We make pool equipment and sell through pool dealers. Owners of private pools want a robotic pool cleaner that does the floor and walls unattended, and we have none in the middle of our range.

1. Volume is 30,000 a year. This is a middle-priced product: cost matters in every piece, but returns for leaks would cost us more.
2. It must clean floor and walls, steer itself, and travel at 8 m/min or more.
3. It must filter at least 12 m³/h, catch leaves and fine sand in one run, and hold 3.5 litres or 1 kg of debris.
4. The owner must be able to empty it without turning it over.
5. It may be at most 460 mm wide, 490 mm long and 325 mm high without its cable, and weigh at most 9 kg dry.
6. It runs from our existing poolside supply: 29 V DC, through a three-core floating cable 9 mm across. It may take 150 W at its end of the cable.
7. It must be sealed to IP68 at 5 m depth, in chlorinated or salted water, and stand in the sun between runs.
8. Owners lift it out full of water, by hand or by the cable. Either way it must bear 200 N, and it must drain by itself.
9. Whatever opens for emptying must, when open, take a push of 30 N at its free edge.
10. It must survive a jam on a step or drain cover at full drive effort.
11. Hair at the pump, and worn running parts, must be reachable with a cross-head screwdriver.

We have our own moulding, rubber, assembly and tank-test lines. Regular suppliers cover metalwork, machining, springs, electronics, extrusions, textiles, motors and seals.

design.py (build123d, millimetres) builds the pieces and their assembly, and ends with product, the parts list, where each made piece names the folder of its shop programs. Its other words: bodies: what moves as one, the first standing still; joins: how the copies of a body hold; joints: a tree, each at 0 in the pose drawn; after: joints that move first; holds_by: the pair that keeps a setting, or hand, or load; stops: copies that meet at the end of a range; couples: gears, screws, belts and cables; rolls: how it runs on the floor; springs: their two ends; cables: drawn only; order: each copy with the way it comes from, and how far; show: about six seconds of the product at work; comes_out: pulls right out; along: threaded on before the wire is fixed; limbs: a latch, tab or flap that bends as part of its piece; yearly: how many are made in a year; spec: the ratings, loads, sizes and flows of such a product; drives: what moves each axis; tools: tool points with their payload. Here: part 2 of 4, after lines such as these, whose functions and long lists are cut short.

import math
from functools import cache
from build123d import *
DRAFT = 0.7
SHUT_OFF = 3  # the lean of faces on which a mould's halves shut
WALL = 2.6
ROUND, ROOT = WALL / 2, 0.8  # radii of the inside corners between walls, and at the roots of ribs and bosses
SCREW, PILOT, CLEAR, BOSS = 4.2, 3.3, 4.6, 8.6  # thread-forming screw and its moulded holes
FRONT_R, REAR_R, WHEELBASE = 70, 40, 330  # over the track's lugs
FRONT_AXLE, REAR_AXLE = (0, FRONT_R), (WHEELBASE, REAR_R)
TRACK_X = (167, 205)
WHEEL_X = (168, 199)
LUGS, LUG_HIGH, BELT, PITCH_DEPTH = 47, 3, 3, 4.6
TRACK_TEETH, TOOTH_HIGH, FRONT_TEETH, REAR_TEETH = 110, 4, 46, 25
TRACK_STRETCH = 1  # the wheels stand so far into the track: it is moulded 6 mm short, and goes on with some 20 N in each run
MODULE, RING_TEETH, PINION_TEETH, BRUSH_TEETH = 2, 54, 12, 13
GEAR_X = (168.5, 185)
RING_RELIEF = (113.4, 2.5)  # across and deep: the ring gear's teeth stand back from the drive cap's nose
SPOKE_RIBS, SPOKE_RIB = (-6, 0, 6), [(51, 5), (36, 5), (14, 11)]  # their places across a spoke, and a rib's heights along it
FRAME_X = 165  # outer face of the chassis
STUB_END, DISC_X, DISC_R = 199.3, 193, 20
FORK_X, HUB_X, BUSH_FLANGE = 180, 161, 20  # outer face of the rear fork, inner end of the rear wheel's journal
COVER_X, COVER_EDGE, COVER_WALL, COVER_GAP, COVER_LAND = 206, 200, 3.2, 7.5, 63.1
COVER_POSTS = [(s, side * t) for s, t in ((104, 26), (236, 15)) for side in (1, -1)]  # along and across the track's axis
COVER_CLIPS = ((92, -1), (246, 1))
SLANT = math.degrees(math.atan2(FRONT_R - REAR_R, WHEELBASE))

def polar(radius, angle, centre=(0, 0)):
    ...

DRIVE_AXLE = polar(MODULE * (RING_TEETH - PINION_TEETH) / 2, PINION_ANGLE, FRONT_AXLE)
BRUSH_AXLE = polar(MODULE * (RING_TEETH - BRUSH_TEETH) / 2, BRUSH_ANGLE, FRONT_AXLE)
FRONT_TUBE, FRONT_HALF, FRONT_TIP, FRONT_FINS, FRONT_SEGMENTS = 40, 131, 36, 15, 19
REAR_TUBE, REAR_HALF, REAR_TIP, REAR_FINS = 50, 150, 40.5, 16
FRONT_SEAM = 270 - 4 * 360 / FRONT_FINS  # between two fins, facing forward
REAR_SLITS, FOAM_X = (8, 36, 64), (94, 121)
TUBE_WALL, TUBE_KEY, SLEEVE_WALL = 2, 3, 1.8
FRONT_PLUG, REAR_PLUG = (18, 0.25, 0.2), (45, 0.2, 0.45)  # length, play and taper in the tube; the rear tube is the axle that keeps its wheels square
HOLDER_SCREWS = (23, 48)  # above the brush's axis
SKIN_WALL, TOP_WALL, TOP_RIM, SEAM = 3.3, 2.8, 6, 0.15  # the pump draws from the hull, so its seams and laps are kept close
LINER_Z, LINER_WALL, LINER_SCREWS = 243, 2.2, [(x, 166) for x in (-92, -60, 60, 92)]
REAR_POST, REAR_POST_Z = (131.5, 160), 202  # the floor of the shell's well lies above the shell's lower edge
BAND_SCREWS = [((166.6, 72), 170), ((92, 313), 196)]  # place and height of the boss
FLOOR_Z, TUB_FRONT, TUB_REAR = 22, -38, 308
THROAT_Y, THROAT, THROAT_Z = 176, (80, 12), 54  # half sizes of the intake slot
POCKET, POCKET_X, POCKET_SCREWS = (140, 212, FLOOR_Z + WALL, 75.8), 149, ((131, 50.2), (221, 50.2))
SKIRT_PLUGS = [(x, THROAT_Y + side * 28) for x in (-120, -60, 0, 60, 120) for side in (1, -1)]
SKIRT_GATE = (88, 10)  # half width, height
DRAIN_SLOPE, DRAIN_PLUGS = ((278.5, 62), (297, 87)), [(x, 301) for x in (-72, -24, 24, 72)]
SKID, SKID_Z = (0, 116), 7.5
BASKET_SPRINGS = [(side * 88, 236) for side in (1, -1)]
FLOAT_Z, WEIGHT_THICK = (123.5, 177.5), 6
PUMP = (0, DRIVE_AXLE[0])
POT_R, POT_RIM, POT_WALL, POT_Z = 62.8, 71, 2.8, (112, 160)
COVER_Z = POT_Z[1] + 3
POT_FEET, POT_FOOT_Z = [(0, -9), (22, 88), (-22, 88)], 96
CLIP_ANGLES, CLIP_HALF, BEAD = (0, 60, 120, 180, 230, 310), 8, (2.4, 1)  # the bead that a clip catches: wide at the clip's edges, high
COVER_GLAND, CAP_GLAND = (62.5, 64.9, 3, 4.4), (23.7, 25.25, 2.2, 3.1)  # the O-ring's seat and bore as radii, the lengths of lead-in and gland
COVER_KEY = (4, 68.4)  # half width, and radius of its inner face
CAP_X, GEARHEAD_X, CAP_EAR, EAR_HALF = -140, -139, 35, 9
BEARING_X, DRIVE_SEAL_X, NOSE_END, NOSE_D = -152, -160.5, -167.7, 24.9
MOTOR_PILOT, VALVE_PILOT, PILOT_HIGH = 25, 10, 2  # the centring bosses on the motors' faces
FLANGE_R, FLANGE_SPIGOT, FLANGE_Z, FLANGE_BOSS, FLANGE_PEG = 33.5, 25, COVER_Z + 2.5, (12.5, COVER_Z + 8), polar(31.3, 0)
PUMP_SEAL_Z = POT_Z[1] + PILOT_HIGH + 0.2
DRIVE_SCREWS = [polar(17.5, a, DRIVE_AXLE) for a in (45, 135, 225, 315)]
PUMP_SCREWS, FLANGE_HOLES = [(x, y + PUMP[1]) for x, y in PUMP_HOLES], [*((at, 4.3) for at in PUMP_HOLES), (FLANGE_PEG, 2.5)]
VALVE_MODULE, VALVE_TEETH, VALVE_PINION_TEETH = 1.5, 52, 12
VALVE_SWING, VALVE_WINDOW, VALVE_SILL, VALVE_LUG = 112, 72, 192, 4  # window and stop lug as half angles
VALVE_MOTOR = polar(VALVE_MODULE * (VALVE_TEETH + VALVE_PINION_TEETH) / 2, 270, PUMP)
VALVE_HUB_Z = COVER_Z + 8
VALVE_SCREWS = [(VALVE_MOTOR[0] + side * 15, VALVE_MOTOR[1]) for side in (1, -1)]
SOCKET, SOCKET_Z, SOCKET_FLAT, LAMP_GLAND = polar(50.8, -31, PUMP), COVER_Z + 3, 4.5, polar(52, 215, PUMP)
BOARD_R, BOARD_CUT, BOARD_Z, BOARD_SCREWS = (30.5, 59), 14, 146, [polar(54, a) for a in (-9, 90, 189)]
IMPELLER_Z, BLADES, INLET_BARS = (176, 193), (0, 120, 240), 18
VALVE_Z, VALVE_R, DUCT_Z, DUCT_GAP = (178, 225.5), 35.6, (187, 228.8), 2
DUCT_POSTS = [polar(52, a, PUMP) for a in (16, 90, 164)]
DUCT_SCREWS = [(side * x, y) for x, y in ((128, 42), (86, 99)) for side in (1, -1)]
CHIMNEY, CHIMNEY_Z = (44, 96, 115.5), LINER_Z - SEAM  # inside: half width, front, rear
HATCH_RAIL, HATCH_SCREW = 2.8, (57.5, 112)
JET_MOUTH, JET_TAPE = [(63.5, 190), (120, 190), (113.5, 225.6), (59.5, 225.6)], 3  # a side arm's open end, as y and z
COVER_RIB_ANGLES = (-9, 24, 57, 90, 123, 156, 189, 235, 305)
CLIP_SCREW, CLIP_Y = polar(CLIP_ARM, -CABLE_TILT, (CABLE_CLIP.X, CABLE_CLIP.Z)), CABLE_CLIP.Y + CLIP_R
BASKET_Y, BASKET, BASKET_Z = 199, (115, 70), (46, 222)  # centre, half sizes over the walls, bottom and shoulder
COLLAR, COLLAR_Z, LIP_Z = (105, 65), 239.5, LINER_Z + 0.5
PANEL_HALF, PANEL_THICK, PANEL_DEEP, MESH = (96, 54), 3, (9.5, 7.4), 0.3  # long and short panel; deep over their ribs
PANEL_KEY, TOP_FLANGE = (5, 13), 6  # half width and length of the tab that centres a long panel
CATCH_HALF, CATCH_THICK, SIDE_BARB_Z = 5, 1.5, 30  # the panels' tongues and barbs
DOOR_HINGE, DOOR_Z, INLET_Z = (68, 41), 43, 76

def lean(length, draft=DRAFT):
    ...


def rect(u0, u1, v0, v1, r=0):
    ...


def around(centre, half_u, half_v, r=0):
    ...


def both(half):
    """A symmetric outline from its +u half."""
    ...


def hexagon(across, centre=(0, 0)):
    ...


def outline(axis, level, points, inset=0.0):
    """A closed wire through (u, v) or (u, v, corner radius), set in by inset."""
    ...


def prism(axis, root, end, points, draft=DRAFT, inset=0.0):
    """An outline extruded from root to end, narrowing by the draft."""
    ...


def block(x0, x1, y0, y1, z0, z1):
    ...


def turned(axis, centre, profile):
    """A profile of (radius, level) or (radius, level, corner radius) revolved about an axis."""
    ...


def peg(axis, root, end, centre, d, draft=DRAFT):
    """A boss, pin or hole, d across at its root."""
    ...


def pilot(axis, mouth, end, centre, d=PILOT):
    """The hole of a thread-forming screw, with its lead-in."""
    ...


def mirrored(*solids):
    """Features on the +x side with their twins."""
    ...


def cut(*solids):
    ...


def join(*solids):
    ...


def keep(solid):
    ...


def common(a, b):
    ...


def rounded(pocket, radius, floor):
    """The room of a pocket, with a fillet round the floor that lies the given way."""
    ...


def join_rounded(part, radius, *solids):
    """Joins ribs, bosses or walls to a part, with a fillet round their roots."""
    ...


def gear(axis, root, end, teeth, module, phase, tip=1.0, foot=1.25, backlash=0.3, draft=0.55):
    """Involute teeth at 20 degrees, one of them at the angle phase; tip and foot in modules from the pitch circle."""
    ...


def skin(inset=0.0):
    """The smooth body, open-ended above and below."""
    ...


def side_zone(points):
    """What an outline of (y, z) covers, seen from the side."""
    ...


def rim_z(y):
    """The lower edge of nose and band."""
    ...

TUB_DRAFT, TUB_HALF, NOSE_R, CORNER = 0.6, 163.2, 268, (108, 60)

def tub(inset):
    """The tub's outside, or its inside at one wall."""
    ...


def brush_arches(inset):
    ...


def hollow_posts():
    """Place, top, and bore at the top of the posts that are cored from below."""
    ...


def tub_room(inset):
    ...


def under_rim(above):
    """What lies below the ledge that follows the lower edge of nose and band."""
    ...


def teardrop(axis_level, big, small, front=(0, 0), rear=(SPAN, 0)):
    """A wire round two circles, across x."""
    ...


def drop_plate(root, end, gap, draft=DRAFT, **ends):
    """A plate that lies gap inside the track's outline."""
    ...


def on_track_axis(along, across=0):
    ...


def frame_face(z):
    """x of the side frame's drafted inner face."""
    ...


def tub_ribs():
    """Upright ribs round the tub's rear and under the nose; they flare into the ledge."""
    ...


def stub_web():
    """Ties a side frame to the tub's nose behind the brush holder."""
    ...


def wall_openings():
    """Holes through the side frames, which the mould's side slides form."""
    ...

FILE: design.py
@cache
def make_chassis():
    y0, y1, _, z1 = POCKET
    floor = FLOOR_Z + WALL
    with BuildPart() as ledge:
        add(skin(SKIN_WALL + SEAM))
        keep(side_zone(under_rim(6.2)))
        cut(prism("X", -150, 150, under_rim(3.2), 0).fuse(*mirrored(prism("X", 150, 200, under_rim(3.2), -DRAFT))))
    with BuildPart() as frame:  # one side frame with all that stands on it
        add(drop_plate(160, FRAME_X, 8, front=FRONT_AXLE, rear=REAR_AXLE))
        cut(prism("Y", -90, 400, [(150, 0), (frame_face(0), 0), (frame_face(140), 140), (150, 140)], 0))
        join(peg("X", FRAME_X, STUB_END, FRONT_AXLE, 23, 0.55), prism("X", FRAME_X, FRAME_X + 4, around((0, FRONT_R + 11.5), 2, 2)), peg("X", FRAME_X, FORK_X, REAR_AXLE, 38),
             *(peg("X", FRAME_X, FRAME_X + 9, on_track_axis(*at), 13.6) for at in COVER_POSTS), *(peg("X", FRAME_X, FRAME_X + 10, at, BOSS) for at in POCKET_SCREWS))
        cut(turned("X", FRONT_AXLE, [(0, 200), (9.1, 200), (8.8, FRAME_X), (4.4, FRAME_X), (4.1, DISC_X), (0, DISC_X)]), prism("X", 200, 197, around((0, FRONT_R - 10), 2.2, 2.5), 0))
        cut(pilot("X", DISC_X, FRAME_X + 0.5, FRONT_AXLE), *(pilot("X", FRAME_X + 10, FRAME_X - 1.8, at) for at in POCKET_SCREWS),
            *(peg("X", FRAME_X + 9.5, FRAME_X, on_track_axis(*at), 9.6) for at in COVER_POSTS))
        # open fork for the rear brush, open slot for the front one
        cut(peg("X", FORK_X + 1, 158, REAR_AXLE, 32.2, 0.55), prism("X", FORK_X + 1, 158, rect(WHEELBASE, WHEELBASE + 40, REAR_R - 7.2, REAR_R + 7.2)),
            prism("X", 170, 158, [(BRUSH_AXLE[0] - 8, 0), (BRUSH_AXLE[0] + 8, 0), (BRUSH_AXLE[0] + 8, BRUSH_AXLE[1] + 8, 7.5), (BRUSH_AXLE[0] - 8, BRUSH_AXLE[1] + 8, 7.5)]))
    with BuildPart() as chassis:
        add(tub(0))
        cut(*brush_arches(0))
        keep(side_zone(under_rim(6.2)))
        join(ledge.part)
        join(*mirrored(frame.part))
        join(*mirrored(stub_web()))
        cut(tub_room(WALL))
        # bosses for shell and band, seats, guides and spring posts for the basket
        inner = [peg("Z", REAR_POST_Z - 14, REAR_POST_Z, REAR_POST, BOSS), *(peg("Z", rim_z(at[1]) + 4.9, z, at, BOSS) for at, z in BAND_SCREWS),
                 turned("Z", BASKET_SPRINGS[0], [(0, floor - 1), (4.14, floor - 1), (4.13, floor + 2), (3.85, floor + 3), (3.75, floor + 9), (0, floor + 9)]),
                 *(peg("Z", floor - 1, DOOR_Z, (100, BASKET_Y + v), 5) for v in (-58, 56)),
                 *(prism("Y", v - 1, v + 1, [(BASKET[0] + 3.6, floor - 1), (end, floor - 1), (end, 60), (BASKET[0] + 10, 60), (BASKET[0] + 3.9, 50)], 0)
                   & prism("Z", floor - 1, 61, rect(100, 170, v - 1, v + 1)) for v, end in ((186, POCKET_X - 1), (258, 162))),
                 prism("X", 89, 91, [(108, floor - 1), (BASKET_Y - 73.6, floor - 1), (BASKET_Y - 73.9, 50), (BASKET_Y - 80, 60), (112, 60)], 0) & prism("Z", floor - 1, 61, rect(89, 91, 100, 130))]
        join(*mirrored(*inner), *(peg("Z", z, FLOOR_Z + 1, at, d + 4.6, -DRAFT).cut(brush_arches(1)[0]) for at, z, d in hollow_posts()))
        cut(*(peg("Z", z - WALL, 0, at, d, -DRAFT) for at, z, d in hollow_posts()), prism("Z", THROAT_Z + 1, 0, around((0, THROAT_Y), *THROAT, 2), -DRAFT),
            *mirrored(prism("X", FRAME_X + 1, POCKET_X, rect(y0, y1, floor, z1, 2))), *wall_openings())
        cut(*(peg("Z", z - 5, z + 1, at, CLEAR, 0) for at, z, d in hollow_posts() if d != 11.6), *(peg("Z", FLOOR_Z - 1, floor + 1, at, 4.4, 0) for at in SKIRT_PLUGS),
            *(peg("Z", DRAIN_SLOPE[1][1] - 3, DRAIN_SLOPE[1][1] + 4, at, 4.4, 0) for at in DRAIN_PLUGS),
            *mirrored(pilot("Z", REAR_POST_Z, REAR_POST_Z - 17, REAR_POST), pilot("Z", floor + 9, floor, BASKET_SPRINGS[0]), *(pilot("Z", z, rim_z(at[1]) + 6.5, at) for at, z in BAND_SCREWS)))
        # a stud that keeps the floor off drain covers
        join(peg("Z", FLOOR_Z + 1, SKID_Z, SKID, 12))
        cut(peg("Z", floor + 1, SKID_Z + WALL, SKID, 6.8))
        # drain grid over the rear brush
        cut(*(prism("Z", 58, 92, rect(x - 9.5, x + 9.5, v, v + 5.5)) for x in range(-77, 78, 22) for v in (280.5, 288)))
        join(*tub_ribs())
    return chassis.part


def plug(at, top):
    """A rubber plug that is pulled through a hole in a wall whose far face lies at top."""
    return turned("Z", at, [(0, top - WALL - 0.5), (2.2, top - WALL - 0.5), (2.2, top), (2.9, top), (2.9, top + 0.8), (1.2, top + 3), (0, top + 3)])


@cache
def make_skirt():
    """Rubber fins round the intake, which draw the water along the floor."""
    half = 134
    with BuildPart() as skirt:
        with BuildSketch(Plane.XY.offset(FLOOR_Z)):
            with Locations((0, THROAT_Y)):
                Rectangle(2 * half, 66)
                Rectangle(2 * half - 20, 46, mode=Mode.SUBTRACT)
        extrude(amount=-2)
        join(*(prism("Z", FLOOR_Z - 2, 2.5, around((0, THROAT_Y + side * 32), half, 1), 1.2) for side in (1, -1)),
             *mirrored(prism("Z", FLOOR_Z - 2, 4, around((half - 1, THROAT_Y), 1, 29), 1.2)), *(plug(at, FLOOR_Z + WALL) for at in SKIRT_PLUGS))
        cut(*(block(x - 0.6, x + 0.6, THROAT_Y - 40, THROAT_Y + 40, 0, 15) for x in range(-110, 111, 22)), block(-SKIRT_GATE[0], SKIRT_GATE[0], THROAT_Y - 40, THROAT_Y + 40, 0, SKIRT_GATE[1]))
    return skirt.part


def drain_flap_line(inset):
    (y0, z0), (y1, z1) = DRAIN_SLOPE
    return prism("X", -120, 120, [(y0 - 1.5, 0), (400, 0), (400, z1), (y1, z1, 2), (y0, z0, 6)], 0, inset)


@cache
def make_drain_flap():
    """Suction holds it on the grid."""
    top = DRAIN_SLOPE[1][1]
    with BuildPart() as flap:
        add(drain_flap_line(0))
        cut(drain_flap_line(1.5))
        keep(block(-90, 90, 270, TUB_REAR - 2, DRAIN_SLOPE[0][1] + 1, top + 1))
        join(*(plug(at, top + WALL) for at in DRAIN_PLUGS))
    return flap.part


@cache
def make_pocket_plate():
    """Closes a side pocket."""
    y0, y1, _, z1 = POCKET
    half, high, top = (y1 - y0) / 2, (z1 - FLOOR_Z - WALL) / 2, FRAME_X + 10
    screws = [(y - (y0 + y1) / 2, 0) for y, _ in POCKET_SCREWS]
    with BuildPart() as plate:
        add(prism("X", FRAME_X + 0.2, top + 2.2, around((0, 0), half + 3, high + 3, 4)))
        add([prism("X", top, top + 2.2, around(at, 8, 6, 4), 0) for at in screws])
        cut(prism("X", FRAME_X, top, around((0, 0), half + 0.8, high + 0.8, 2)), *(peg("X", top - 1, top + 3, at, CLEAR, 0) for at in screws))
        join(*(prism("X", top, POCKET_X + 2 * WEIGHT_THICK + 0.1, around((y, 0), 0.9, high - 5)) for y in (-20, 20)))
    return plate.part


def make_trim_weight():
    """Flat bar 50 x 6. Both lie in the left pocket, and balance the drive motor on the right."""
    with BuildPart() as weight:
        Box(WEIGHT_THICK, POCKET[1] - POCKET[0] - 2, 50)
    return weight.part


@cache
def make_float():
    """Closed-cell foam on a front post, under the duct, and turned over for the other side: the pair leaves the robot 0.6 kg heavy in water, with a light nose.."""
    half = (FLOAT_Z[1] - FLOAT_Z[0]) / 2
    plan = [(-8, -13, 4), (8, -13, 4), (52, 19, 4), (52, 143, 4), (22, 143, 4), (22, 109, 4), (-27, 109, 4), (-27, 5, 4)]
    with BuildPart() as body:
        join(*(prism("Z", 0, side * half, plan, 1) for side in (1, -1)))
        cut(*(peg("Z", 0, side * half, (0, 0), 17.6, -DRAFT) for side in (1, -1)))
    return body.part


# ================================================================ Tracks, wheels and side covers
def track_run():
    """Lengths of the pitch line: round the front wheel, along the top, round the rear wheel, along the floor."""
    front, rear = FRONT_R - PITCH_DEPTH, REAR_R - PITCH_DEPTH
    return front * math.radians(180 + 2 * SLANT), WHEELBASE, rear * math.radians(180 - 2 * SLANT), WHEELBASE


def track_station(share):
    """The pitch point at a share of the loop, and the angle of its outward normal."""
    front, top, rear, floor = track_run()
    s, r0, r1, up = share * sum(track_run()), FRONT_R - PITCH_DEPTH, REAR_R - PITCH_DEPTH, 90 - 2 * SLANT
    if s <= front:
        angle = 270 - math.degrees(s / r0)
        return polar(r0, angle, FRONT_AXLE), angle
    if s <= front + top:
        return polar(s - front, up - 90, polar(r0, up, FRONT_AXLE)), up
    if s <= front + top + rear:
        angle = up - math.degrees((s - front - top) / r1)
        return polar(r1, angle, REAR_AXLE), angle
    return (front + top + rear + floor - s, PITCH_DEPTH), 270


def tooth(station, rows):
    """An outline from (depth under the lugs' tips, half width) rows, standing at a station."""
    at, angle = station
    return [polar(side * half, angle + 90, polar(PITCH_DEPTH - depth, angle, at)) for side in (1, -1) for depth, half in rows[::side]]


@cache
def make_track():
    x0, x1 = TRACK_X
    inner, ends = LUG_HIGH + BELT, dict(front=FRONT_AXLE, rear=REAR_AXLE)
    first = track_run()[0] / 2 / sum(track_run())  # a tooth stands at each end of the track's axis
    with BuildPart() as track:
        add(drop_plate(x0, x1, LUG_HIGH, 0, **ends))
        join(*(drop_plate(x, x + 2, LUG_HIGH - 1.1, 0, **ends) for x in (x0, x1 - 2)))  # a bead along each edge
        lugs = []
        for k in range(LUGS):
            station = track_station((k + 0.5) / LUGS)
            rows = [(x, tooth(station, ((tip, 1.5), (LUG_HIGH + 0.8, 3.6)))) for x, tip in ((x0, 1.4), (x0 + 2.5, 0), (x1 - 2.5, 0), (x1, 1.4))]
            lugs.append(Solid.make_loft([outline("X", x, points) for x, points in rows], ruled=True))
        join(*lugs)
        cut(drop_plate(x0 - 1, x1 + 1, inner, 0, **ends))
        join(*(prism("X", x0, WHEEL_X[1], tooth(track_station((first + k / TRACK_TEETH) % 1), ((inner - 0.5, 2.2), (inner + TOOTH_HIGH, 1.1))), 0) for k in range(TRACK_TEETH)))
    return track.part


def sprocket(radius, teeth, phase, root, end):
    """A wheel's rim with a groove for each tooth of the track."""
    tip, foot = radius - LUG_HIGH - BELT + TRACK_STRETCH, radius - LUG_HIGH - BELT - TOOTH_HIGH - 1.1
    points = []
    for k in range(teeth):
        mid = phase + 360 * k / teeth
        points += [(*polar(r, mid + math.degrees(half / r)), corner) for r, half, corner in ((tip, -2.6, 0), (foot, -2, 1), (foot, 2, 1), (tip, 2.6, 0))]
    return prism("X", root, end, points, 0.55)


@cache
def make_front_wheel():
    x0, x1 = WHEEL_X
    web = x1 - WALL
    with BuildPart() as wheel:
        add(sprocket(FRONT_R, FRONT_TEETH, SLANT, x0, x1))
        cut(gear("X", x0 - 1, web, RING_TEETH, MODULE, 0, tip=1.25, foot=0.6, backlash=-0.3))
        cut(peg("X", x0, x0 + RING_RELIEF[1], (0, 0), RING_RELIEF[0]))
        join_rounded(wheel, ROUND, turned("X", (0, 0), [(0, x0), (16.7, x0), (17, web + 1), (0, web + 1)]))
        with BuildSketch(Plane.YZ.offset(web - 1)):  # four windows leave four spokes
            Circle(48)
            Circle(24, mode=Mode.SUBTRACT)
            Rectangle(100, 20, mode=Mode.SUBTRACT)
            Rectangle(20, 100, mode=Mode.SUBTRACT)
        extrude(amount=5, mode=Mode.SUBTRACT)
        (tip, _), *_, (foot, _) = SPOKE_RIB
        rib = common(prism("Z", -1, 1, [(x1, tip), *((web - high, r) for r, high in SPOKE_RIB), (x1, foot)], 0), prism("X", web + 0.5, x0, rect(0, tip, -0.9, 0.9)))
        join_rounded(wheel, ROOT, *(rib.translate((0, 0, t)).rotate(Axis.X, a) for a in range(0, 360, 90) for t in SPOKE_RIBS))
        cut(turned("X", (0, 0), [(0, x0), (14.7, x0), (14.15, x0 + 0.8), (13.86, x1), (0, x1)]))
    return wheel.part


@cache
def make_wheel_bush():
    """Keyed on the chassis's stub."""
    with BuildPart() as bush:
        add(turned("X", (0, 0), [(12.1, FRAME_X), (16.5, FRAME_X), (16.5, WHEEL_X[0] - 0.3), (14, WHEEL_X[0] - 0.3), (13.7, STUB_END - 0.8), (13.2, STUB_END - 0.2), (11.27, STUB_END - 0.2), (11.6, FRAME_X + 0.6)]))
        cut(block(FRAME_X - 1, FRAME_X + 4.2, -2.1, 2.1, 10, 18))
    return bush.part


@cache
def make_wheel_disc():
    """Keeps the front wheel on."""
    with BuildPart() as disc:
        add(turned("X", (0, 0), [(CLEAR / 2, DISC_X), (8.3, DISC_X), (8.8, STUB_END), (DISC_R, STUB_END), (DISC_R, STUB_END + 2.2), (6.6, STUB_END + 2.2),
                                 (6.2, DISC_X + 2.4), (CLEAR / 2, DISC_X + 2.4)]))
        add(prism("X", STUB_END, 197.3, around((0, -9.5), 2, 1.5), 0))
    return disc.part


HEX, HEX_END = 20, 141  # the rear wheel's stub in the brush
HEX_SEAT, HEX_RELIEF = 4, 0.8  # the stub seats on a land round its screw, and the vestige of its gate lies free beside it


@cache
def make_rear_wheel():
    x0, x1 = WHEEL_X
    with BuildPart() as wheel:
        add(sprocket(REAR_R, REAR_TEETH, 0, x1, x0))
        cut(turned("X", (0, 0), [(0, x0 - 1), (27, x0 - 1), (26.64, x1 - WALL, ROUND), (0, x1 - WALL)]))
        join_rounded(wheel, ROUND, peg("X", x1 - 1, HUB_X, (0, 0), 26.9, 0.55))
        stub = prism("X", HUB_X, HEX_END, hexagon(HEX), 0.55)
        join(stub.chamfer(1, None, stub.edges().group_by(Axis.X)[0]))  # lead-in
        cut(turned("X", (0, 0), [(0, x1 + 1), (10.9, x1 + 1), (10.5, HUB_X + WALL, ROUND), (7.6, HUB_X + WALL), (7.3, HEX_END + WALL, ROUND), (CLEAR / 2, HEX_END + WALL), (CLEAR / 2, HEX_END - 1), (0, HEX_END - 1)]))
    return wheel.part


@cache
def make_rear_bush():
    """Its collar reaches to the wheel's web, so that it can't walk out of the fork."""
    start, end = HUB_X + 0.3, WHEEL_X[1] - WALL - 0.3
    with BuildPart() as bush:
        add(turned("X", (0, 0), [(13.25, start), (15.3, start), (15.83, start + 0.7), (16, FORK_X), (BUSH_FLANGE, FORK_X), (BUSH_FLANGE, FORK_X + 2), (15.9, FORK_X + 2), (15.7, end), (14.75, end), (13.57, end - 1.3)]))
        add(prism("X", FORK_X, FRAME_X - 2, rect(14.5, 18.3, -6.9, 6.9)))  # its lug fills the fork's mouth
    return bush.part


# Ribs of the side cover's relief: where each leaves the long axis, and its slope there
COVER_RIBS = [(89, 22.6), (64, 21), (37, 20.4), (7, 19.6), (-26, 19), (-60, 18.6), (-97, 18.2), (-138, 17.8), (-180, 17.4)]


@cache
def make_side_cover():
    """Built along the track's axis, about the front axle; the same moulding serves both sides."""
    inside = COVER_X - COVER_WALL
    with BuildPart() as cover:
        add(Solid.make_loft([teardrop(x, FRONT_R - g, REAR_R - g) for x, g in ((COVER_EDGE, COVER_GAP - 1), (COVER_X - 1.6, COVER_GAP - 0.8), (COVER_X, COVER_GAP + 1.5))], ruled=True))
        cut(rounded(drop_plate(COVER_EDGE - 1, inside, COVER_GAP + 1.6), ROUND, (1, 0, 0)))
        cut(block(COVER_EDGE - 1, COVER_X, -20, 20, COVER_LAND, FRONT_R))  # a land for the gate
        with BuildSketch(Plane.YZ.offset(COVER_X - 1.3)) as relief:
            add(Face(teardrop(0, FRONT_R - 12, REAR_R - 11)).transform_shape(Plane.YZ.forward_transform))
            for start, slope in COVER_RIBS:
                with Locations((start, 0)):
                    for side in (1, -1):
                        with Locations(Rotation(0, 0, side * slope)):
                            Rectangle(700, 3.6, mode=Mode.SUBTRACT)
        bevelled = Solid.make_loft([teardrop(x, FRONT_R - gap - 1, REAR_R - gap) for x, gap in ((COVER_X - 1.3, 16.5), (COVER_X + 0.3, 12))], ruled=True)
        cut(*common(Compound([Solid.extrude(f, (2, 0, 0)) for f in relief.sketch.faces() if f.area > 60]), bevelled).solids())
        # posts that sit in the frame's sockets, and two clips
        join_rounded(cover, ROOT, *(peg("X", inside + 0.5, FRAME_X, at, 9.9, 0.55) for at in COVER_POSTS), *(prism("X", inside + 0.5, inside - 5, rect(112, 228, t - 0.8, t + 0.8)) for t in (-14, 14)))
        cut(*(peg("X", FRAME_X - 1, inside, at, 6, 0.55) for at in COVER_POSTS))
        for s, way in COVER_CLIPS:
            catch = TUB_HALF - WALL
            hook = [(inside + 0.5, -1.3), (inside + 0.5, 2.1), (catch, 1.1), (catch, 2.1), (catch - 0.8, 2.1), (catch - 4.5, 0.2), (catch - 4.5, -0.9)]
            join(common(prism("Z", -8, 8, [(x, s + way * a) for x, a in hook], 0), prism("X", inside + 0.5, 150, around((s, 0), 6, 6.4))))
    return cover.part


# ================================================================ Gears and brushes
def flat_bore(axis, root, end, d, flat, draft=0.55, flats=1):
    """A round section with evenly spaced flats, the first on the +v side; it has these sizes at its end."""
    more = lean(end - root, draft)
    side = prism(axis, end, root, rect(-d, d, flat, d), draft)
    return peg(axis, root, end, (0, 0), d + 2 * more, draft).cut(*(side.rotate(getattr(Axis, axis), 360 * k / flats) for k in range(flats)))


@cache
def make_pinion():
    x0, x1 = GEAR_X
    with BuildPart() as pinion:
        add(gear("X", x0, x1, PINION_TEETH, MODULE, 0))
        cut(flat_bore("X", x0, x1 - 4, 8.02, 3.01, flats=4), peg("X", x0, x1, (0, 0), 4.3, 0), peg("X", x1 + 1, x1 - 2, (0, 0), 12, 0))
        cut(*(peg("X", x0, x1 - 5, polar(6.8, a), 2.6) for a in range(30, 360, 60)))
    return pinion.part


BRUSH_HEX, BRUSH_END, DRIVE_JOURNAL, IDLE_JOURNAL, FRONT_FLANGE, REAR_FLANGE = 11, 182, 166.5, 158, 19.6, 29


@cache
def make_brush_gear():
    x0, x1 = GEAR_X
    with BuildPart() as wheel:
        add(gear("X", x0, x1, BRUSH_TEETH, MODULE, 0))
        cut(prism("X", x0, BRUSH_END, hexagon(BRUSH_HEX + 0.1), 0.55), peg("X", x0, x1, (0, 0), CLEAR, 0))
    return wheel.part


def brush_tube(d, half):
    """Extruded pipe with two keys inside."""
    with BuildPart() as tube:
        with BuildSketch(Plane.YZ):
            Circle(d / 2)
            Circle(d / 2 - TUBE_WALL, mode=Mode.SUBTRACT)
            with PolarLocations(d / 2 - TUBE_WALL - 0.5, 2):
                Rectangle(3, TUBE_KEY)
        extrude(amount=half, both=True)
    return tube.part


def make_front_tube():
    return brush_tube(FRONT_TUBE, FRONT_HALF)


def make_rear_tube():
    return brush_tube(REAR_TUBE, REAR_HALF)


def sleeve(d, tip, fins, x0, x1, slits, seam, tabs):
    base = d / 2 + SLEEVE_WALL
    with BuildPart() as brush:
        with BuildSketch(Plane.YZ.offset(x0)):
            Circle(base)
            with PolarLocations(0, fins, 270 + 180 / fins):
                Polygon((base - 1, -1), (tip, -0.55), (tip, 0.55), (base - 1, 1), align=None)
            Circle(0.975 * d / 2, mode=Mode.SUBTRACT)
        extrude(amount=x1 - x0)
        if slits:
            cut(*(turned("X", (0, 0), [(base + 2, x - 0.55), (tip + 1, x - 0.55), (tip + 1, x + 0.55), (base + 2, x + 0.55)]) for x in slits))
        cut(block(x0, x1, base - 0.6, base + 1, -0.6, 0.6).rotate(Axis.X, seam))
        join(*(prism("Y", base - 1, base + 1, around((x0 + (x1 - x0) * (k + 0.5) / tabs, 0), 7, 2.3, 1), 5).rotate(Axis.X, seam) for k in range(tabs)))
    return brush.part


@cache
def make_front_sleeve():
    return sleeve(FRONT_TUBE, FRONT_TIP, FRONT_FINS, -FRONT_HALF, FRONT_HALF, [FRONT_HALF * (2 * k / FRONT_SEGMENTS - 1) for k in range(1, FRONT_SEGMENTS)], FRONT_SEAM, 6)


@cache
def make_rear_sleeve():
    return sleeve(REAR_TUBE, REAR_TIP, REAR_FINS, -FOAM_X[0], FOAM_X[0], [side * x for x in REAR_SLITS for side in (1, -1)], 0, 4)


@cache
def make_rear_end_sleeve():
    return sleeve(REAR_TUBE, REAR_TIP, REAR_FINS, FOAM_X[1], REAR_HALF, [], 0, 1)


def make_foam_ring():
    with BuildPart() as ring:
        with BuildSketch(Plane.YZ.offset(FOAM_X[0])):
            Circle(REAR_R)
            Circle(REAR_TUBE / 2 - 0.5, mode=Mode.SUBTRACT)
        extrude(amount=FOAM_X[1] - FOAM_X[0])
    return ring.part


def tube_plug(d, half, flange, length, play, taper):
    """The end of an adapter that is keyed into a tube. Where the flange is wide enough, the round at its root is sunk under the tube's square end."""
    r, end = d / 2 - TUBE_WALL - play, half - length
    root = [(r + 1.6, half), (r + 1.1, half + 0.7, 0.5), (r, half + 0.7, 0.6)] if flange > d / 2 else [(r, half)]
    body = turned("X", (0, 0), [(0, half + WALL), (flange, half + WALL), (flange, half), *root, (r - taper, end + 1), (r - taper - 0.7, end), (r + taper - 2.7, end), (r - 2.8, half, ROUND), (0, half)])
    return body.cut(*(prism("X", end - 1, half, around((side * (r - 1), 0), 3.6, TUBE_KEY / 2 + 0.1 + taper), 0.55) for side in (1, -1)))


def flood_holes(d, half, wide):
    """Four windows through an adapter, close to the tube's wall: the roller fills in the pool and drains when it is lifted out."""
    r = d / 2 - TUBE_WALL - 3.3
    return [prism("X", half - 1, half + 14, rect(r - wide, r - 0.2, -0.2 * r, 0.2 * r, 1), -0.55).rotate(Axis.X, a) for a in range(45, 360, 90)]


def front_adapter(driven):
    end = DRIVE_JOURNAL if driven else IDLE_JOURNAL
    with BuildPart() as adapter:
        add(tube_plug(FRONT_TUBE, FRONT_HALF, FRONT_FLANGE, *FRONT_PLUG))
        add(peg("X", FRONT_HALF + WALL, end, (0, 0), 14, 0.55))
        if driven:
            add(prism("X", end, BRUSH_END, hexagon(BRUSH_HEX), 0.55))
            cut(pilot("X", BRUSH_END, end - 4, (0, 0)))
        cut(peg("X", FRONT_HALF - 1, end - WALL, (0, 0), 8.8), *flood_holes(FRONT_TUBE, FRONT_HALF, 4))
    return adapter.part


@cache
def make_drive_adapter():
    return front_adapter(True)


@cache
def make_idle_adapter():
    return front_adapter(False)


@cache
def make_rear_adapter():
    floor = HEX_END - HEX_RELIEF
    with BuildPart() as adapter:
        add(tube_plug(REAR_TUBE, REAR_HALF, REAR_FLANGE, *REAR_PLUG))
        join_rounded(adapter, ROOT, turned("X", (0, 0), [(0, HUB_X), (14.3, HUB_X), (14.5, REAR_HALF + 1), (14.2, floor - WALL), (4.4, floor - WALL, ROOT), (4.2, HEX_END - 14), (0, HEX_END - 14)]))
        join_rounded(adapter, ROOT, turned("X", (0, 0), [(16.6, REAR_HALF + 1), (19.1, REAR_HALF + 1), (19, HUB_X + 0.6), (16.7, HUB_X + 0.6)]))  # thrust ring against the side frame
        cut(rounded(prism("X", HUB_X + 0.5, floor, hexagon(HEX + 0.15), 0.55), ROOT, (-1, 0, 0)))
        join(turned("X", (0, 0), [(0, floor), (HEX_SEAT + HEX_RELIEF, floor), (HEX_SEAT, HEX_END), (0, HEX_END)]))
        cut(pilot("X", HEX_END, HEX_END - 15, (0, 0)), *flood_holes(REAR_TUBE, REAR_HALF, 4.6))
    return adapter.part


HOLDER_X, HOLDER_TOP = 136.3, 57  # the floor of the holder's cup, and its top above the brush's axis


@cache
def make_brush_bush():
    with BuildPart() as bush:
        add(turned("X", (0, 0), [(7.6, HOLDER_X - 2.4), (11.5, HOLDER_X - 2.4), (11.5, HOLDER_X), (9.05, HOLDER_X), (8.88, 153.4), (8.4, 154), (6.98, 154), (7.16, HOLDER_X - 1.8)]))
    return bush.part


def holder_window():
    return prism("Y", -60, -9, rect(142, 150, 16, 36, 1), 0)


@cache
def make_brush_holder():
    """Carries the front roller's bush; built about the roller's axis, with its outer end on the side frame."""
    back = HOLDER_X + 2.4
    with BuildPart() as holder:
        add(turned("X", (0, 0), [(0, HOLDER_X), (20, HOLDER_X, ROUND), (20.3, FRONT_HALF + 0.6), (22.6, FRONT_HALF + 0.6), (22.5, back - 1), (20.5, back + 1), (11.7, back + 1, ROUND), (11.4, 164), (0, 164)]))
        add(prism("X", back - 1.4, 164, [(-12.5, 2), (12.5, 2), (12.5, HOLDER_TOP, 6), (-12.5, HOLDER_TOP, 6)]).cut(peg("X", 130, 170, (0, 0), 21, 0)))
        cut(rounded(prism("X", 165, back + 1, both([(0, 16.2, 10.6), (10, 6.2, ROUND), (10, HOLDER_TOP - WALL, 4)])), ROOT, (-1, 0, 0)))
        join_rounded(holder, ROOT, *(peg("X", back, 164, (0, up), BOSS) for up in HOLDER_SCREWS))
        hood = rect(-12.4, 12.4, FRONT_TIP + 3, HOLDER_TOP - 0.1, 6)  # its head reaches in over the brush's end
        join(prism("X", back - 1.4, FRONT_HALF - 2, hood).cut(rounded(prism("X", back - 1.4, FRONT_HALF - 2, hood, -DRAFT, 2.4), ROUND, (1, 0, 0))))
        cut(prism("Y", -30, 30, [(frame_face(0), -BRUSH_AXLE[1]), (170, -BRUSH_AXLE[1]), (170, 140 - BRUSH_AXLE[1]), (frame_face(140), 140 - BRUSH_AXLE[1])], 0))
        cut(peg("X", HOLDER_X, 165, (0, 0), 18, 0.55), *(pilot("X", 162.3, back + 1, (0, up)) for up in HOLDER_SCREWS), holder_window(), holder_window().mirror(Plane.XZ))
    return holder.part


# ================================================================ Sealed motor unit, pump and duct
def trough(inset):
    """The lower part of the housing, in which both big motors lie."""
    y, z = DRIVE_AXLE
    side = prism("X", -70, 70, [(y - 33.6, 125), (y - 33, z - 33, 32.5), (y + 33, z - 33, 32.5), (y + 33.6, 125)], 0, inset)
    body = common(side, peg("Z", 125, 40, PUMP, 2 * (62 - inset))).solid()
    return body.fillet(1.5 * POT_WALL - inset, body.edges().filter_by(lambda edge: abs((edge @ 0.5).X) > 40 and (edge @ 0.5).Z < 124))


def gland_mouth(seat, bore, lead, width):
    """The housing's side of an O-ring's gland as (radius, depth), from the pilot outward; the lead-in has 20 degrees."""
    return [(seat + 0.07, lead + width + 4.5), (seat + 0.12, lead + width), (bore - 0.03, lead + width), (bore + 0.02, lead), (bore + lean(lead, 20), 0)]


def gland_spigot(seat, bore, lead, width):
    """The lid's side, from the flange inward. Its step pushes the ring past the lead-in and shuts the gland, so that no parting line crosses the seat."""
    return [(bore - 0.08, 0), (bore - 0.12, lead + 0.3), (seat + 0.02, lead + 0.3), (seat - 0.05, lead + width + 3), (seat - 0.7, lead + width + 4)]


def ring_depth(gland):
    return gland[2] + 0.15 + gland[3] / 2


def pot_room(grow=0.0):
    top = POT_Z[1]
    wall = [(r + grow, top - depth - grow * bool(depth)) for r, depth in gland_mouth(*COVER_GLAND)]
    return turned("Z", PUMP, [(0, 111 - grow), (POT_R - 0.6 + grow, 116.6 - grow, POT_WALL / 2 + grow), *wall, (wall[-1][0], top + 30), (0, top + 30)])


def drive_bore(grow=0.0):
    wall = [(r + grow, CAP_X + depth + grow * bool(depth)) for r, depth in gland_mouth(*CAP_GLAND)]
    return turned("X", DRIVE_AXLE, [(0, -45), (22 + grow, -45), (23 + grow, CAP_X + 12), *wall, (wall[-1][0], CAP_X - 30), (0, CAP_X - 30)])

@cache
def make_motor_housing():
    top = POT_Z[1]
    y, z = DRIVE_AXLE
    with BuildPart() as housing:
        add(turned("Z", PUMP, [(0, 108), (POT_R + 2.3, 114, POT_WALL / 2), (POT_R + 2.6, top - 12), (POT_R + 4.8, top - 9.5), (POT_R + 4.8, top - 4.8), (POT_RIM, top - 4.4), (POT_RIM, top), (0, top)]))
        join_rounded(housing, POT_WALL / 2, trough(0))
        join_rounded(housing, POT_WALL / 2, turned("X", DRIVE_AXLE, [(0, -45), (24.8, -45), (25.6, CAP_X + 15), (26.6, CAP_X + 13), (26.6, CAP_X + 9), (28.2, CAP_X + 7.5), (28.2, CAP_X), (0, CAP_X)]))
        ears = [prism("Y", y, y + side * EAR_HALF, rect(CAP_X - 1, CAP_X + 4.4, z - CAP_EAR, z + CAP_EAR)) for side in (1, -1)]
        join(common(ears[0].fuse(ears[1]), block(CAP_X, 0, -50, 100, 0, 200)), *(peg("Z", 114, POT_FOOT_Z, at, BOSS + 0.3) for at in POT_FEET))
        join(peg("Z", z - CAP_EAR + 3, z - CAP_EAR, PUMP, 4, 3))  # the gate is cut at this pip, clear of the pressure wall
        cut(pot_room(), trough(POT_WALL), drive_bore())
        cut(block(-COVER_KEY[0] - 0.1, COVER_KEY[0] + 0.1, y + COVER_KEY[1] - 0.2, y + 80, top - 6, top + 1))  # the notch for the cover's key
        join(common(prism("Z", 50, 100, rect(36.9, 39.6, y - 35, y + 35)), trough(1)))  # keeps the desiccant off the pump motor
        fillet(housing.edges(Select.NEW).filter_by(lambda edge: edge.bounding_box().size.X < 1), ROOT)
        cut(*(pilot("Z", POT_FOOT_Z, 111.5, at) for at in POT_FEET))
    return housing.part


@cache
def make_motor_cover():
    under = POT_Z[1]
    spigot = [(r, under - depth) for r, depth in gland_spigot(*COVER_GLAND)][::-1]
    groove = [(29.7, COVER_Z), (29.65, COVER_Z - 1.5), (27, COVER_Z - 1.5), (26.95, COVER_Z)]  # for the flange's O-ring
    hole, (half, key_r), bead = FLANGE_SPIGOT + 0.05, COVER_KEY, math.hypot(POT_RIM - BEAD[0], CLIP_HALF)
    with BuildPart() as cover:
        add(turned("Z", PUMP, [(hole, under), (60.4, under), (60.55, spigot[0][1]), *spigot, (POT_RIM, under), (POT_RIM, COVER_Z + BEAD[1]), (bead, COVER_Z + BEAD[1]),
                               (bead, COVER_Z), *groove, (hole + 0.4, COVER_Z), (hole, COVER_Z - 0.4)]))
        join(peg("Z", COVER_Z, COVER_Z + 7, VALVE_MOTOR, 17), peg("Z", COVER_Z, SOCKET_Z, SOCKET, 17), *(peg("Z", COVER_Z, DUCT_Z[0], at, BOSS) for at in DUCT_POSTS),
             *(peg("Z", COVER_Z, VALVE_Z[0], polar(35.6, 270 + 360 * k / INLET_BARS, PUMP), 3.2) for k in range(INLET_BARS)),
             *(peg("Z", under, BOARD_Z + 1.6, (u, v + PUMP[1]), 6.4) for u, v in BOARD_SCREWS))
        # a key clocks the cover, and with it the duct, in the housing's rim; a peg takes the pump motor's torque from its flange
        join(common(prism("Y", PUMP[1] + key_r, PUMP[1] + POT_RIM - 0.3, both([(half - 0.8, under - 4.4), (half - 0.03, under - 3.4), (half, under)]), 0), prism("Z", under, under - 5, rect(-9, 9, PUMP[1] + key_r, PUMP[1] + POT_RIM - 0.3))),
             peg("Z", COVER_Z, FLANGE_Z, (FLANGE_PEG[0], FLANGE_PEG[1] + PUMP[1]), 2.4))
        # a ring round the motor and nine ribs bear 5 m of water
        join(turned("Z", PUMP, [(28.9, under), (29, under - 8), (31.1, under - 8), (31.2, under)]),
             *(prism("Z", under, under - 8, [polar(v, a + 90, polar(r, a, PUMP)) for r, v, _ in rect(30, 61, -1.1, 1.1)]) for a in COVER_RIB_ANGLES))
        # a pair of ribs keeps each clip from sliding along the rim
        join(*(prism("Z", COVER_Z, COVER_Z + 2.8, [polar(v, a + 90, polar(r, a, PUMP)) for r, v, _ in around((POT_RIM - 5.5, side * (CLIP_HALF + 1.1)), 2.5, 0.9)]) for a in CLIP_ANGLES for side in (1, -1)))
        cut(peg("Z", COVER_Z + 8, COVER_Z, VALVE_MOTOR, 12, 0), peg("Z", under, COVER_Z, VALVE_MOTOR, 5, 0), peg("Z", under, under + 1.2, VALVE_MOTOR, VALVE_PILOT + 0.06, 0),
            Pos(*SOCKET) * flat_bore("Z", under, SOCKET_Z, 10.2, SOCKET_FLAT + 0.1, 0), peg("Z", under, COVER_Z, LAMP_GLAND, 7, 0), *(peg("Z", under, COVER_Z, at, 3.2, 0) for at in VALVE_SCREWS),
            *(pilot("Z", DUCT_Z[0], COVER_Z + 0.5, at) for at in DUCT_POSTS), *(pilot("Z", BOARD_Z + 1.6, under, (u, v + PUMP[1]), 2.3) for u, v in BOARD_SCREWS))
    return cover.part


def flange_inside():
    """The bore of the pump's flange as (radius, z), from the motor's face: pilot, seal seat, shaft."""
    under, pilot_r, seal_r = POT_Z[1], MOTOR_PILOT / 2 + 0.02, 9.5
    return [(pilot_r + 0.4, under), (pilot_r, under + 0.4), (pilot_r, PUMP_SEAL_Z), (seal_r + 0.4, PUMP_SEAL_Z), (seal_r, PUMP_SEAL_Z + 1), (seal_r, PUMP_SEAL_Z + 7), (6, PUMP_SEAL_Z + 7), (6, FLANGE_BOSS[1])]


def flange_outside():
    """Its outside, from the end of the boss round to the motor's face."""
    under, (boss, top) = POT_Z[1], FLANGE_BOSS
    return [(boss - 1, top), (boss, top - 1), (boss, FLANGE_Z), (FLANGE_R - 0.4, FLANGE_Z), (FLANGE_R, FLANGE_Z - 0.4), (FLANGE_R, COVER_Z),
            (FLANGE_SPIGOT, COVER_Z), (FLANGE_SPIGOT, under + 0.4), (FLANGE_SPIGOT - 0.4, under)]


@cache
def make_pump_flange():
    """Brass, in the pump's inflow: it takes the motor's 30 to 40 W of heat to the water at 0.2 K/W, and centres the shaft's seal on the motor's pilot.

    The motor is screwed to it metal to metal, with the rim of the cover's hole between them.
    """
    with BuildPart() as flange:
        add(turned("Z", (0, 0), [*flange_inside(), *flange_outside()]))
        cut(*(peg("Z", POT_Z[1], FLANGE_Z, at, d, 0) for at, d in FLANGE_HOLES))
    return flange.part


def cap_bore():
    """The inside of the drive cap's nose as (radius, x): the gearhead's pilot, and the seat of the 608 bearing that centres the shaft in its seal."""
    pilot_r, pilot_x = MOTOR_PILOT / 2 + 0.14, GEARHEAD_X - PILOT_HIGH - 0.2
    return [(8.5, BEARING_X - 7), (11.12, BEARING_X - 7), (11.3, pilot_x), (pilot_r - 0.02, pilot_x), (pilot_r, GEARHEAD_X - 0.4), (pilot_r + 0.4, GEARHEAD_X)]


@cache
def make_drive_cap():
    """Carries the gearmotor, and in its nose the pinion's bearing and the shaft's seal; built about the drive axis."""
    face, ear, nose = CAP_X - 3, EAR_HALF + 3.2, NOSE_D / 2
    spigot = [(r, CAP_X + depth) for r, depth in gland_spigot(*CAP_GLAND)][::-1]
    with BuildPart() as cap:
        add(turned("X", (0, 0), [(21.4, spigot[0][1]), *spigot, (28.2, CAP_X), (28.2, face), (13.65, face), (13.45, DRIVE_SEAL_X), (nose, DRIVE_SEAL_X), (nose - 0.07, NOSE_END + 0.8), (nose - 0.7, NOSE_END),
                                 (9.9, NOSE_END), (9.5, NOSE_END + 0.8), (9.5, DRIVE_SEAL_X), (8.5, DRIVE_SEAL_X), *cap_bore(), (21.3, GEARHEAD_X)]))
        gusset = common(prism("Y", -2, 2, [(face, 12.6), (face, 23), (DRIVE_SEAL_X + 2, 12.6)], 0), prism("X", face, NOSE_END, rect(-1.2, 1.2, 0, 30)))
        grip = prism("Y", -1, 1, [(BEARING_X - 7.5, 10.9), (BEARING_X, 10.97), (BEARING_X + 1.2, 11.3), (BEARING_X - 7.5, 11.3)], 0)  # crush ribs hold the bearing
        join(*(gusset.rotate(Axis.X, a) for a in range(0, 360, 90)), *(grip.rotate(Axis.X, a) for a in range(15, 360, 30)))
        for side in (1, -1):
            add(block(face, CAP_X, -ear, ear, side * 25, side * CAP_EAR))
            add(block(face - BEAD[1], face, -ear, ear, side * (CAP_EAR - BEAD[0]), side * CAP_EAR))
            for way in (1, -1):  # ribs beside the clip; a fork round each ear of the housing takes the motor's torque, 45 N when the tracks jam
                add(block(face - 2.5, face, way * (CLIP_HALF + 0.2), way * (CLIP_HALF + 2), side * 27, side * CAP_EAR))
                prong = [(CAP_X, way * (EAR_HALF + 0.05)), (CAP_X + 3.6, way * (EAR_HALF + 0.1)), (CAP_X + 4.4, way * (EAR_HALF + 0.7)), (CAP_X + 4.4, way * (ear - 0.05)), (CAP_X, way * ear)]
                add(common(prism("Z", side * 20, side * 40, prong, 0), prism("X", CAP_X, CAP_X + 5, rect(-20, 20, side * 27.2, side * CAP_EAR))))
        cut(*(peg("X", face, GEARHEAD_X, (u - DRIVE_AXLE[0], v - DRIVE_AXLE[1]), 3.2, 0) for u, v in DRIVE_SCREWS))
    return cap.part


@cache
def make_housing_clip():
    """Pushed on along -x over a rim (z < 0) and its cover; the long sole drops behind the cover's bead and keeps the clip from tipping."""
    with BuildPart() as clip:
        heel, roof = -BEAD[0] - 0.1, 3.02 + BEAD[1]
        add(prism("Y", -CLIP_HALF, CLIP_HALF, [(-3.2, -7), (2.6, -7, 2.5), (2.6, roof + 2, 2.5), (-8.4, roof + 2), (-8.4, roof + 0.5), (-6.6, 3.02), (heel, 3.02), (heel, roof), (0.1, roof), (0.1, -4.4), (-3.2, -4.8)], 0.52))
    return clip.part


def blade(turn, below=0.0, grow=0.0):
    """One helical blade; with below, the mould steel under it, which spreads outward and ahead of the blade's upper edge."""
    sections, tip, spread = [], 32.3 + grow, lean(below, 5)
    for k in range(7):
        z, angle = IMPELLER_Z[1] - 1.8 - 13.5 * k / 6, turn + 84 * k / 6
        ahead = spread * (1 - k / 6)
        steel = [(5, ahead, z - below), (tip + spread, ahead, z - below), (tip, 0, z), (5, 0, z)]
        corners = steel if below else [(5, 0, z - 1.3), (tip, 0, z - 1.1), (tip, 0, z + 1.1), (5, 0, z + 1.3)]
        sections.append(Wire.make_polygon([(*polar(off, angle - 90, polar(r, angle)), h) for r, off, h in corners]))
    return Solid.make_loft(sections)


@cache
def make_impeller():
    with BuildPart() as impeller:
        add(peg("Z", *IMPELLER_Z, (0, 0), 14.4))
        join(*(common(peg("Z", *IMPELLER_Z, (0, 0), 14.5, -DRAFT), blade(turn, 30)) for turn in BLADES))
        join(*(blade(turn) for turn in BLADES))
        cut(flat_bore("Z", IMPELLER_Z[0], IMPELLER_Z[1] - 3, 8.02, 3.01), peg("Z", *IMPELLER_Z, (0, 0), 4.3, 0))
    return impeller.part


def sector(low, high, radii, angles, centre=(0, 0)):
    """A block between two radii and two angles about an upright axis."""
    return prism("Z", low, high, [polar(r, a, centre) for r, way in zip(radii, (1, -1)) for a in angles[::way]], 0)


def valve_window():
    """Open at the top, so that the mould needs no slide."""
    wedge = prism("Z", VALVE_Z[1] + 6, VALVE_SILL, [(0, 0), polar(60, 90 - VALVE_WINDOW), (60, 60), (-60, 60), polar(60, 90 + VALVE_WINDOW)], SHUT_OFF, -0.8)
    return wedge.cut(peg("Z", VALVE_SILL - 1, VALVE_Z[1] + 7, (0, 0), 65.8, SHUT_OFF + 1))


@cache
def make_diverter():
    """A cup round the impeller. In the middle its window feeds the rear jet and a little of both side jets, and a third of the way out the rear jet and one side.

    At either stop the whole flow leaves by one side: about 10 N, 2.9 N m about the rear axle, where the tracks and the skirt's suction resist with 1 N m.
    """
    low, top = VALVE_Z
    with BuildPart() as valve:
        add(gear("Z", low, low + 4, VALVE_TEETH, VALVE_MODULE, 270, backlash=0.25, draft=0))
        join_rounded(valve, ROOT, peg("Z", low + 1, top, (0, 0), 2 * VALVE_R + 0.18, 0.55))
        add(turned("Z", (0, 0), [(0, top), (3, top), (2.95, top + 3), (2.4, top + 3.6), (0, top + 3.6)]))
        add(sector(low + 3, low + 8, (34.5, 38.5), (90 - VALVE_LUG, 90 + VALVE_LUG)))
        cut(turned("Z", (0, 0), [(0, low), (34.2, low), (33.2, low + 1.5), (32.7, top - 2.5, ROUND), (1.2, top - 2.5), (1.2, top + 1.5), (0, top + 1.5)]), valve_window())
    return valve.part


@cache
def make_diverter_pinion():
    low = VALVE_Z[0]
    with BuildPart() as pinion:
        add(gear("Z", low - 0.5, low + 4.5, VALVE_PINION_TEETH, VALVE_MODULE, 90 + 180 / VALVE_PINION_TEETH, backlash=0.25, draft=0))
        add(peg("Z", low, VALVE_HUB_Z, (0, 0), 9))
        cut(flat_bore("Z", VALVE_HUB_Z - 1, low + 5, 3.96, 1.48, 0, 2), turned("Z", (0, 0), [(3.8, low + 5), (4, low + 1.5), (5.2, low + 1.5), (5.4, low + 5)]))
    return pinion.part


def duct_body(root, end, inset, draft=DRAFT):
    """Chamber, both side arms and the rear port."""
    half, front, rear = CHIMNEY
    arm = [(20, 23.5), (195, 69.3), (195, 129.8), (15, 63)]
    port = both([(17, 64), (half, front), (half, rear + 6)])
    return peg("Z", root, end, PUMP, 2 * (VALVE_R + 0.9 - inset), draft).fuse(*mirrored(prism("Z", root, end, arm, draft, inset)), prism("Z", root, end, port, draft, inset))


def duct_ears(root, end):
    return [prism("Z", root, end, rect(x - 6, x + 6, *((y - 6, y + 8.6) if y < PUMP[1] + 20 else (y - 8.4, y + 6)), 2), 0) for x, y in DUCT_SCREWS]


@cache
def make_duct_floor():
    low = DUCT_Z[0]
    half, _, rear = CHIMNEY
    with BuildPart() as floor:
        add(duct_body(low, low + 2.5, -WALL, 0))
        cut(block(-half - 5, half + 5, rear + WALL, rear + 20, low, low + 3))
        add(prism("Z", low, low + 2.5, rect(-half - 8, HATCH_SCREW[0] + 6, HATCH_SCREW[1] - 6, rear + WALL, 2), 0))
        add(duct_ears(low, low + 2.5))
        add([peg("Z", low, low - 9, at, BOSS) for at in (*DUCT_SCREWS, HATCH_SCREW)])
        # the diverter's two stops, and a tab that keeps its pinion on the shaft
        stop = VALVE_SWING + VALVE_LUG
        add(mirrored(sector(low - 3.8, low + 1, (36.3, 40), (82 - stop, 90 - stop), PUMP)))
        add([prism("Z", low, low + 2.5, rect(-7, 7, VALVE_MOTOR[1] - 6, PUMP[1] - VALVE_R, 3), 0), peg("Z", low, low - 4, VALVE_MOTOR, 4.6)])
        keep(skin(SKIN_WALL + DUCT_GAP))
        cut(peg("Z", low - 1, low + 4, PUMP, 2 * VALVE_R + 0.6, 0), *(peg("Z", low - 1, low + 4, at, CLEAR, 0) for at in DUCT_POSTS), *(pilot("Z", low + 2.5, low - 10, at) for at in (*DUCT_SCREWS, HATCH_SCREW)))
    return floor.part


def behind_duct(ahead=0.0):
    """All that lies behind the open end of the rear port, which leans forward as the hatch does."""
    low, rear = DUCT_Z[0] + 2.5, CHIMNEY[2] - ahead
    return prism("X", -60, 60, [(rear + lean(10, 0.55), low - 10), (rear + 30, low - 10), (rear + 30, low + 70), (rear - lean(70, 0.55), low + 70)], 0)


def chimney_plan():
    half, front, rear = CHIMNEY
    return rect(-half, half, front, rear + 6, 3)


@cache
def make_duct_cover():
    low, top = DUCT_Z[0] + 2.5, DUCT_Z[1]
    half, front, rear = CHIMNEY
    rail = half + WALL + HATCH_RAIL
    with BuildPart() as duct:
        add(duct_body(low, top, -WALL))
        add(duct_ears(low, low + 2.5))
        add(prism("Z", top, CHIMNEY_Z, chimney_plan(), inset=-WALL + lean(top - low) + 0.2))
        add(prism("Z", low, CHIMNEY_Z, rect(-rail, rail, rear - HATCH_RAIL, rear + 5), 0.55))  # the hatch's two rails
        add(peg("Y", 33, CLIP_Y, CLIP_SCREW, BOSS + 0.3))  # for the cable's clip
        add(common(prism("Y", 33, CLIP_Y, around((CLIP_SCREW[0], low), 1.4, CLIP_SCREW[1] - low)), block(0, 100, 0, 50, low, top)))
        cut(duct_body(low - 1, top - WALL, 0), prism("Z", top - 5, LINER_Z, chimney_plan(), inset=0.8), pilot("Y", CLIP_Y, CLIP_Y + 13, CLIP_SCREW))
        cut(behind_duct())
        add(prism("Z", CHIMNEY_Z, top + 2, around((0, (front + rear) / 2), half, 1.1)))  # a bar keeps fingers out of the chimney
        keep(skin(SKIN_WALL + DUCT_GAP))
        cut(peg("Z", top - 4, top + 1, PUMP, 6.4, 0), *(peg("Z", low - 1, low + 4, at, CLEAR, 0) for at in DUCT_SCREWS))
    return duct.part


def hatch_room():
    """What the hatch leaves free for the duct's end and its rails."""
    low, (half, _, rear) = DUCT_Z[0] + 2.5, CHIMNEY
    wall, rail = half + WALL + 0.3, half + WALL + HATCH_RAIL + 0.1
    plan = both([(wall, rear - 20), (wall, rear - HATCH_RAIL - 0.1), (rail, rear - HATCH_RAIL - 0.1), (rail, rear + 0.1)])
    return prism("Z", low, CHIMNEY_Z, plan, 0.55)


@cache
def make_impeller_hatch():
    """The rear wall of the duct. With the basket out, one screw frees it to slide up its rails, and hair can be pulled off the impeller."""
    low, (half, _, rear) = DUCT_Z[0] + 2.5, CHIMNEY
    edge = half + 2 * WALL + HATCH_RAIL
    with BuildPart() as hatch:
        add(prism("Z", low, CHIMNEY_Z, rect(-edge, edge, rear - HATCH_RAIL - WALL, rear + WALL, 2), 0.55))
        add(prism("Z", low, low + 2.5, rect(edge - 2, HATCH_SCREW[0] + 6, HATCH_SCREW[1] - 6, rear + WALL - 0.5, 1), 0))
        cut(hatch_room(), peg("Z", low - 1, low + 4, HATCH_SCREW, CLEAR, 0))
    return hatch.part


@cache
def make_left_jet_seal():
    """Foam tape round the louvres inside the shell; the end of the duct's arm squeezes it by a third."""
    (y0, z0), (y1, _), (y2, z1), (y3, _) = JET_MOUTH
    with BuildPart() as seal:
        add(prism("X", 135, 190, [(y0 - 5, z0 - 5), (y1 + 6, z0 - 5), (y2 + 4.5, z1 + 3.4), (y3 - 6.5, z1 + 3.4)], 0))
        cut(prism("X", 130, 195, JET_MOUTH, 0, -0.2))
        keep(skin(SKIN_WALL + 0.02))
        cut(skin(SKIN_WALL + JET_TAPE))
    return seal.part


@cache
def make_right_jet_seal():
    return mirror(make_left_jet_seal(), Plane.YZ)


@cache
def make_control_board():
    """A ring sector round the pump motor; it hangs under the cover with its parts downward."""
    with BuildPart() as board:
        with BuildSketch():
            Circle(BOARD_R[1])
            Circle(BOARD_R[0], mode=Mode.SUBTRACT)
            with Locations((0, -BOARD_CUT)):
                Rectangle(200, 100, align=(Align.CENTER, Align.MAX), mode=Mode.SUBTRACT)
            with Locations(*((-u, v) for u, v in BOARD_SCREWS)):
                Circle(1.6, mode=Mode.SUBTRACT)
        extrude(amount=1.6)
    return board.part


# ================================================================ Filter basket, built about its own upright axis
PANEL_Z = (BASKET_Z[0] + 3, BASKET_Z[1] - 3)
PANEL_HIGH = (PANEL_Z[1] - PANEL_Z[0]) / 2 - 0.3


def basket_room(grow=0.0):
    low, top = BASKET_Z
    return prism("Z", low - 20, top - 3 + grow, around((0, 0), *BASKET, 3), 0.55, 1.6 - grow).fuse(prism("Z", top - 4, COLLAR_Z + 1, around((0, 0), *COLLAR, 5), 0.55, 2.3 - grow))


def panel_key(top, grow=0.0):
    """The outline of the tab that hangs from a top edge."""
    half = PANEL_KEY[0] + grow
    return both([(half, top + 1), (half, top - PANEL_KEY[1] - grow, half - 0.5)])


def tongues(half):
    return [half * share for share in (-0.75, -0.25, 0.25, 0.75)]


def catch_slots(half, wall):
    """In the flanges of a wall that faces +y: slots for a panel's tongues below, and long ones above, whose outer strips spring up over its barbs."""
    (low, top), out = BASKET_Z, wall + CATCH_THICK + 0.1
    return [*(block(x - CATCH_HALF - 0.3, x + CATCH_HALF + 0.3, wall, out, low, low + 3) for x in tongues(half)), *mirrored(block(half / 2 - 21, half / 2 + 21, wall, out, top - 3, top))]


def border_slots(half, wall, reach=2.5):
    """Through the border on the +x side of that wall, for the panel's side barbs."""
    middle = sum(PANEL_Z) / 2
    return [block(half + 0.3, half + reach, wall, wall + CATCH_THICK + 0.1, z - CATCH_HALF - 0.3, z + CATCH_HALF + 0.3) for z in (middle - SIDE_BARB_Z, middle + SIDE_BARB_Z)]


BASKET_WALLS = [(turn, PANEL_HALF[k % 2], BASKET[1 - k % 2]) for k, turn in enumerate(range(0, 360, 90))]  # turn from +y, the panel's half width, the wall's distance
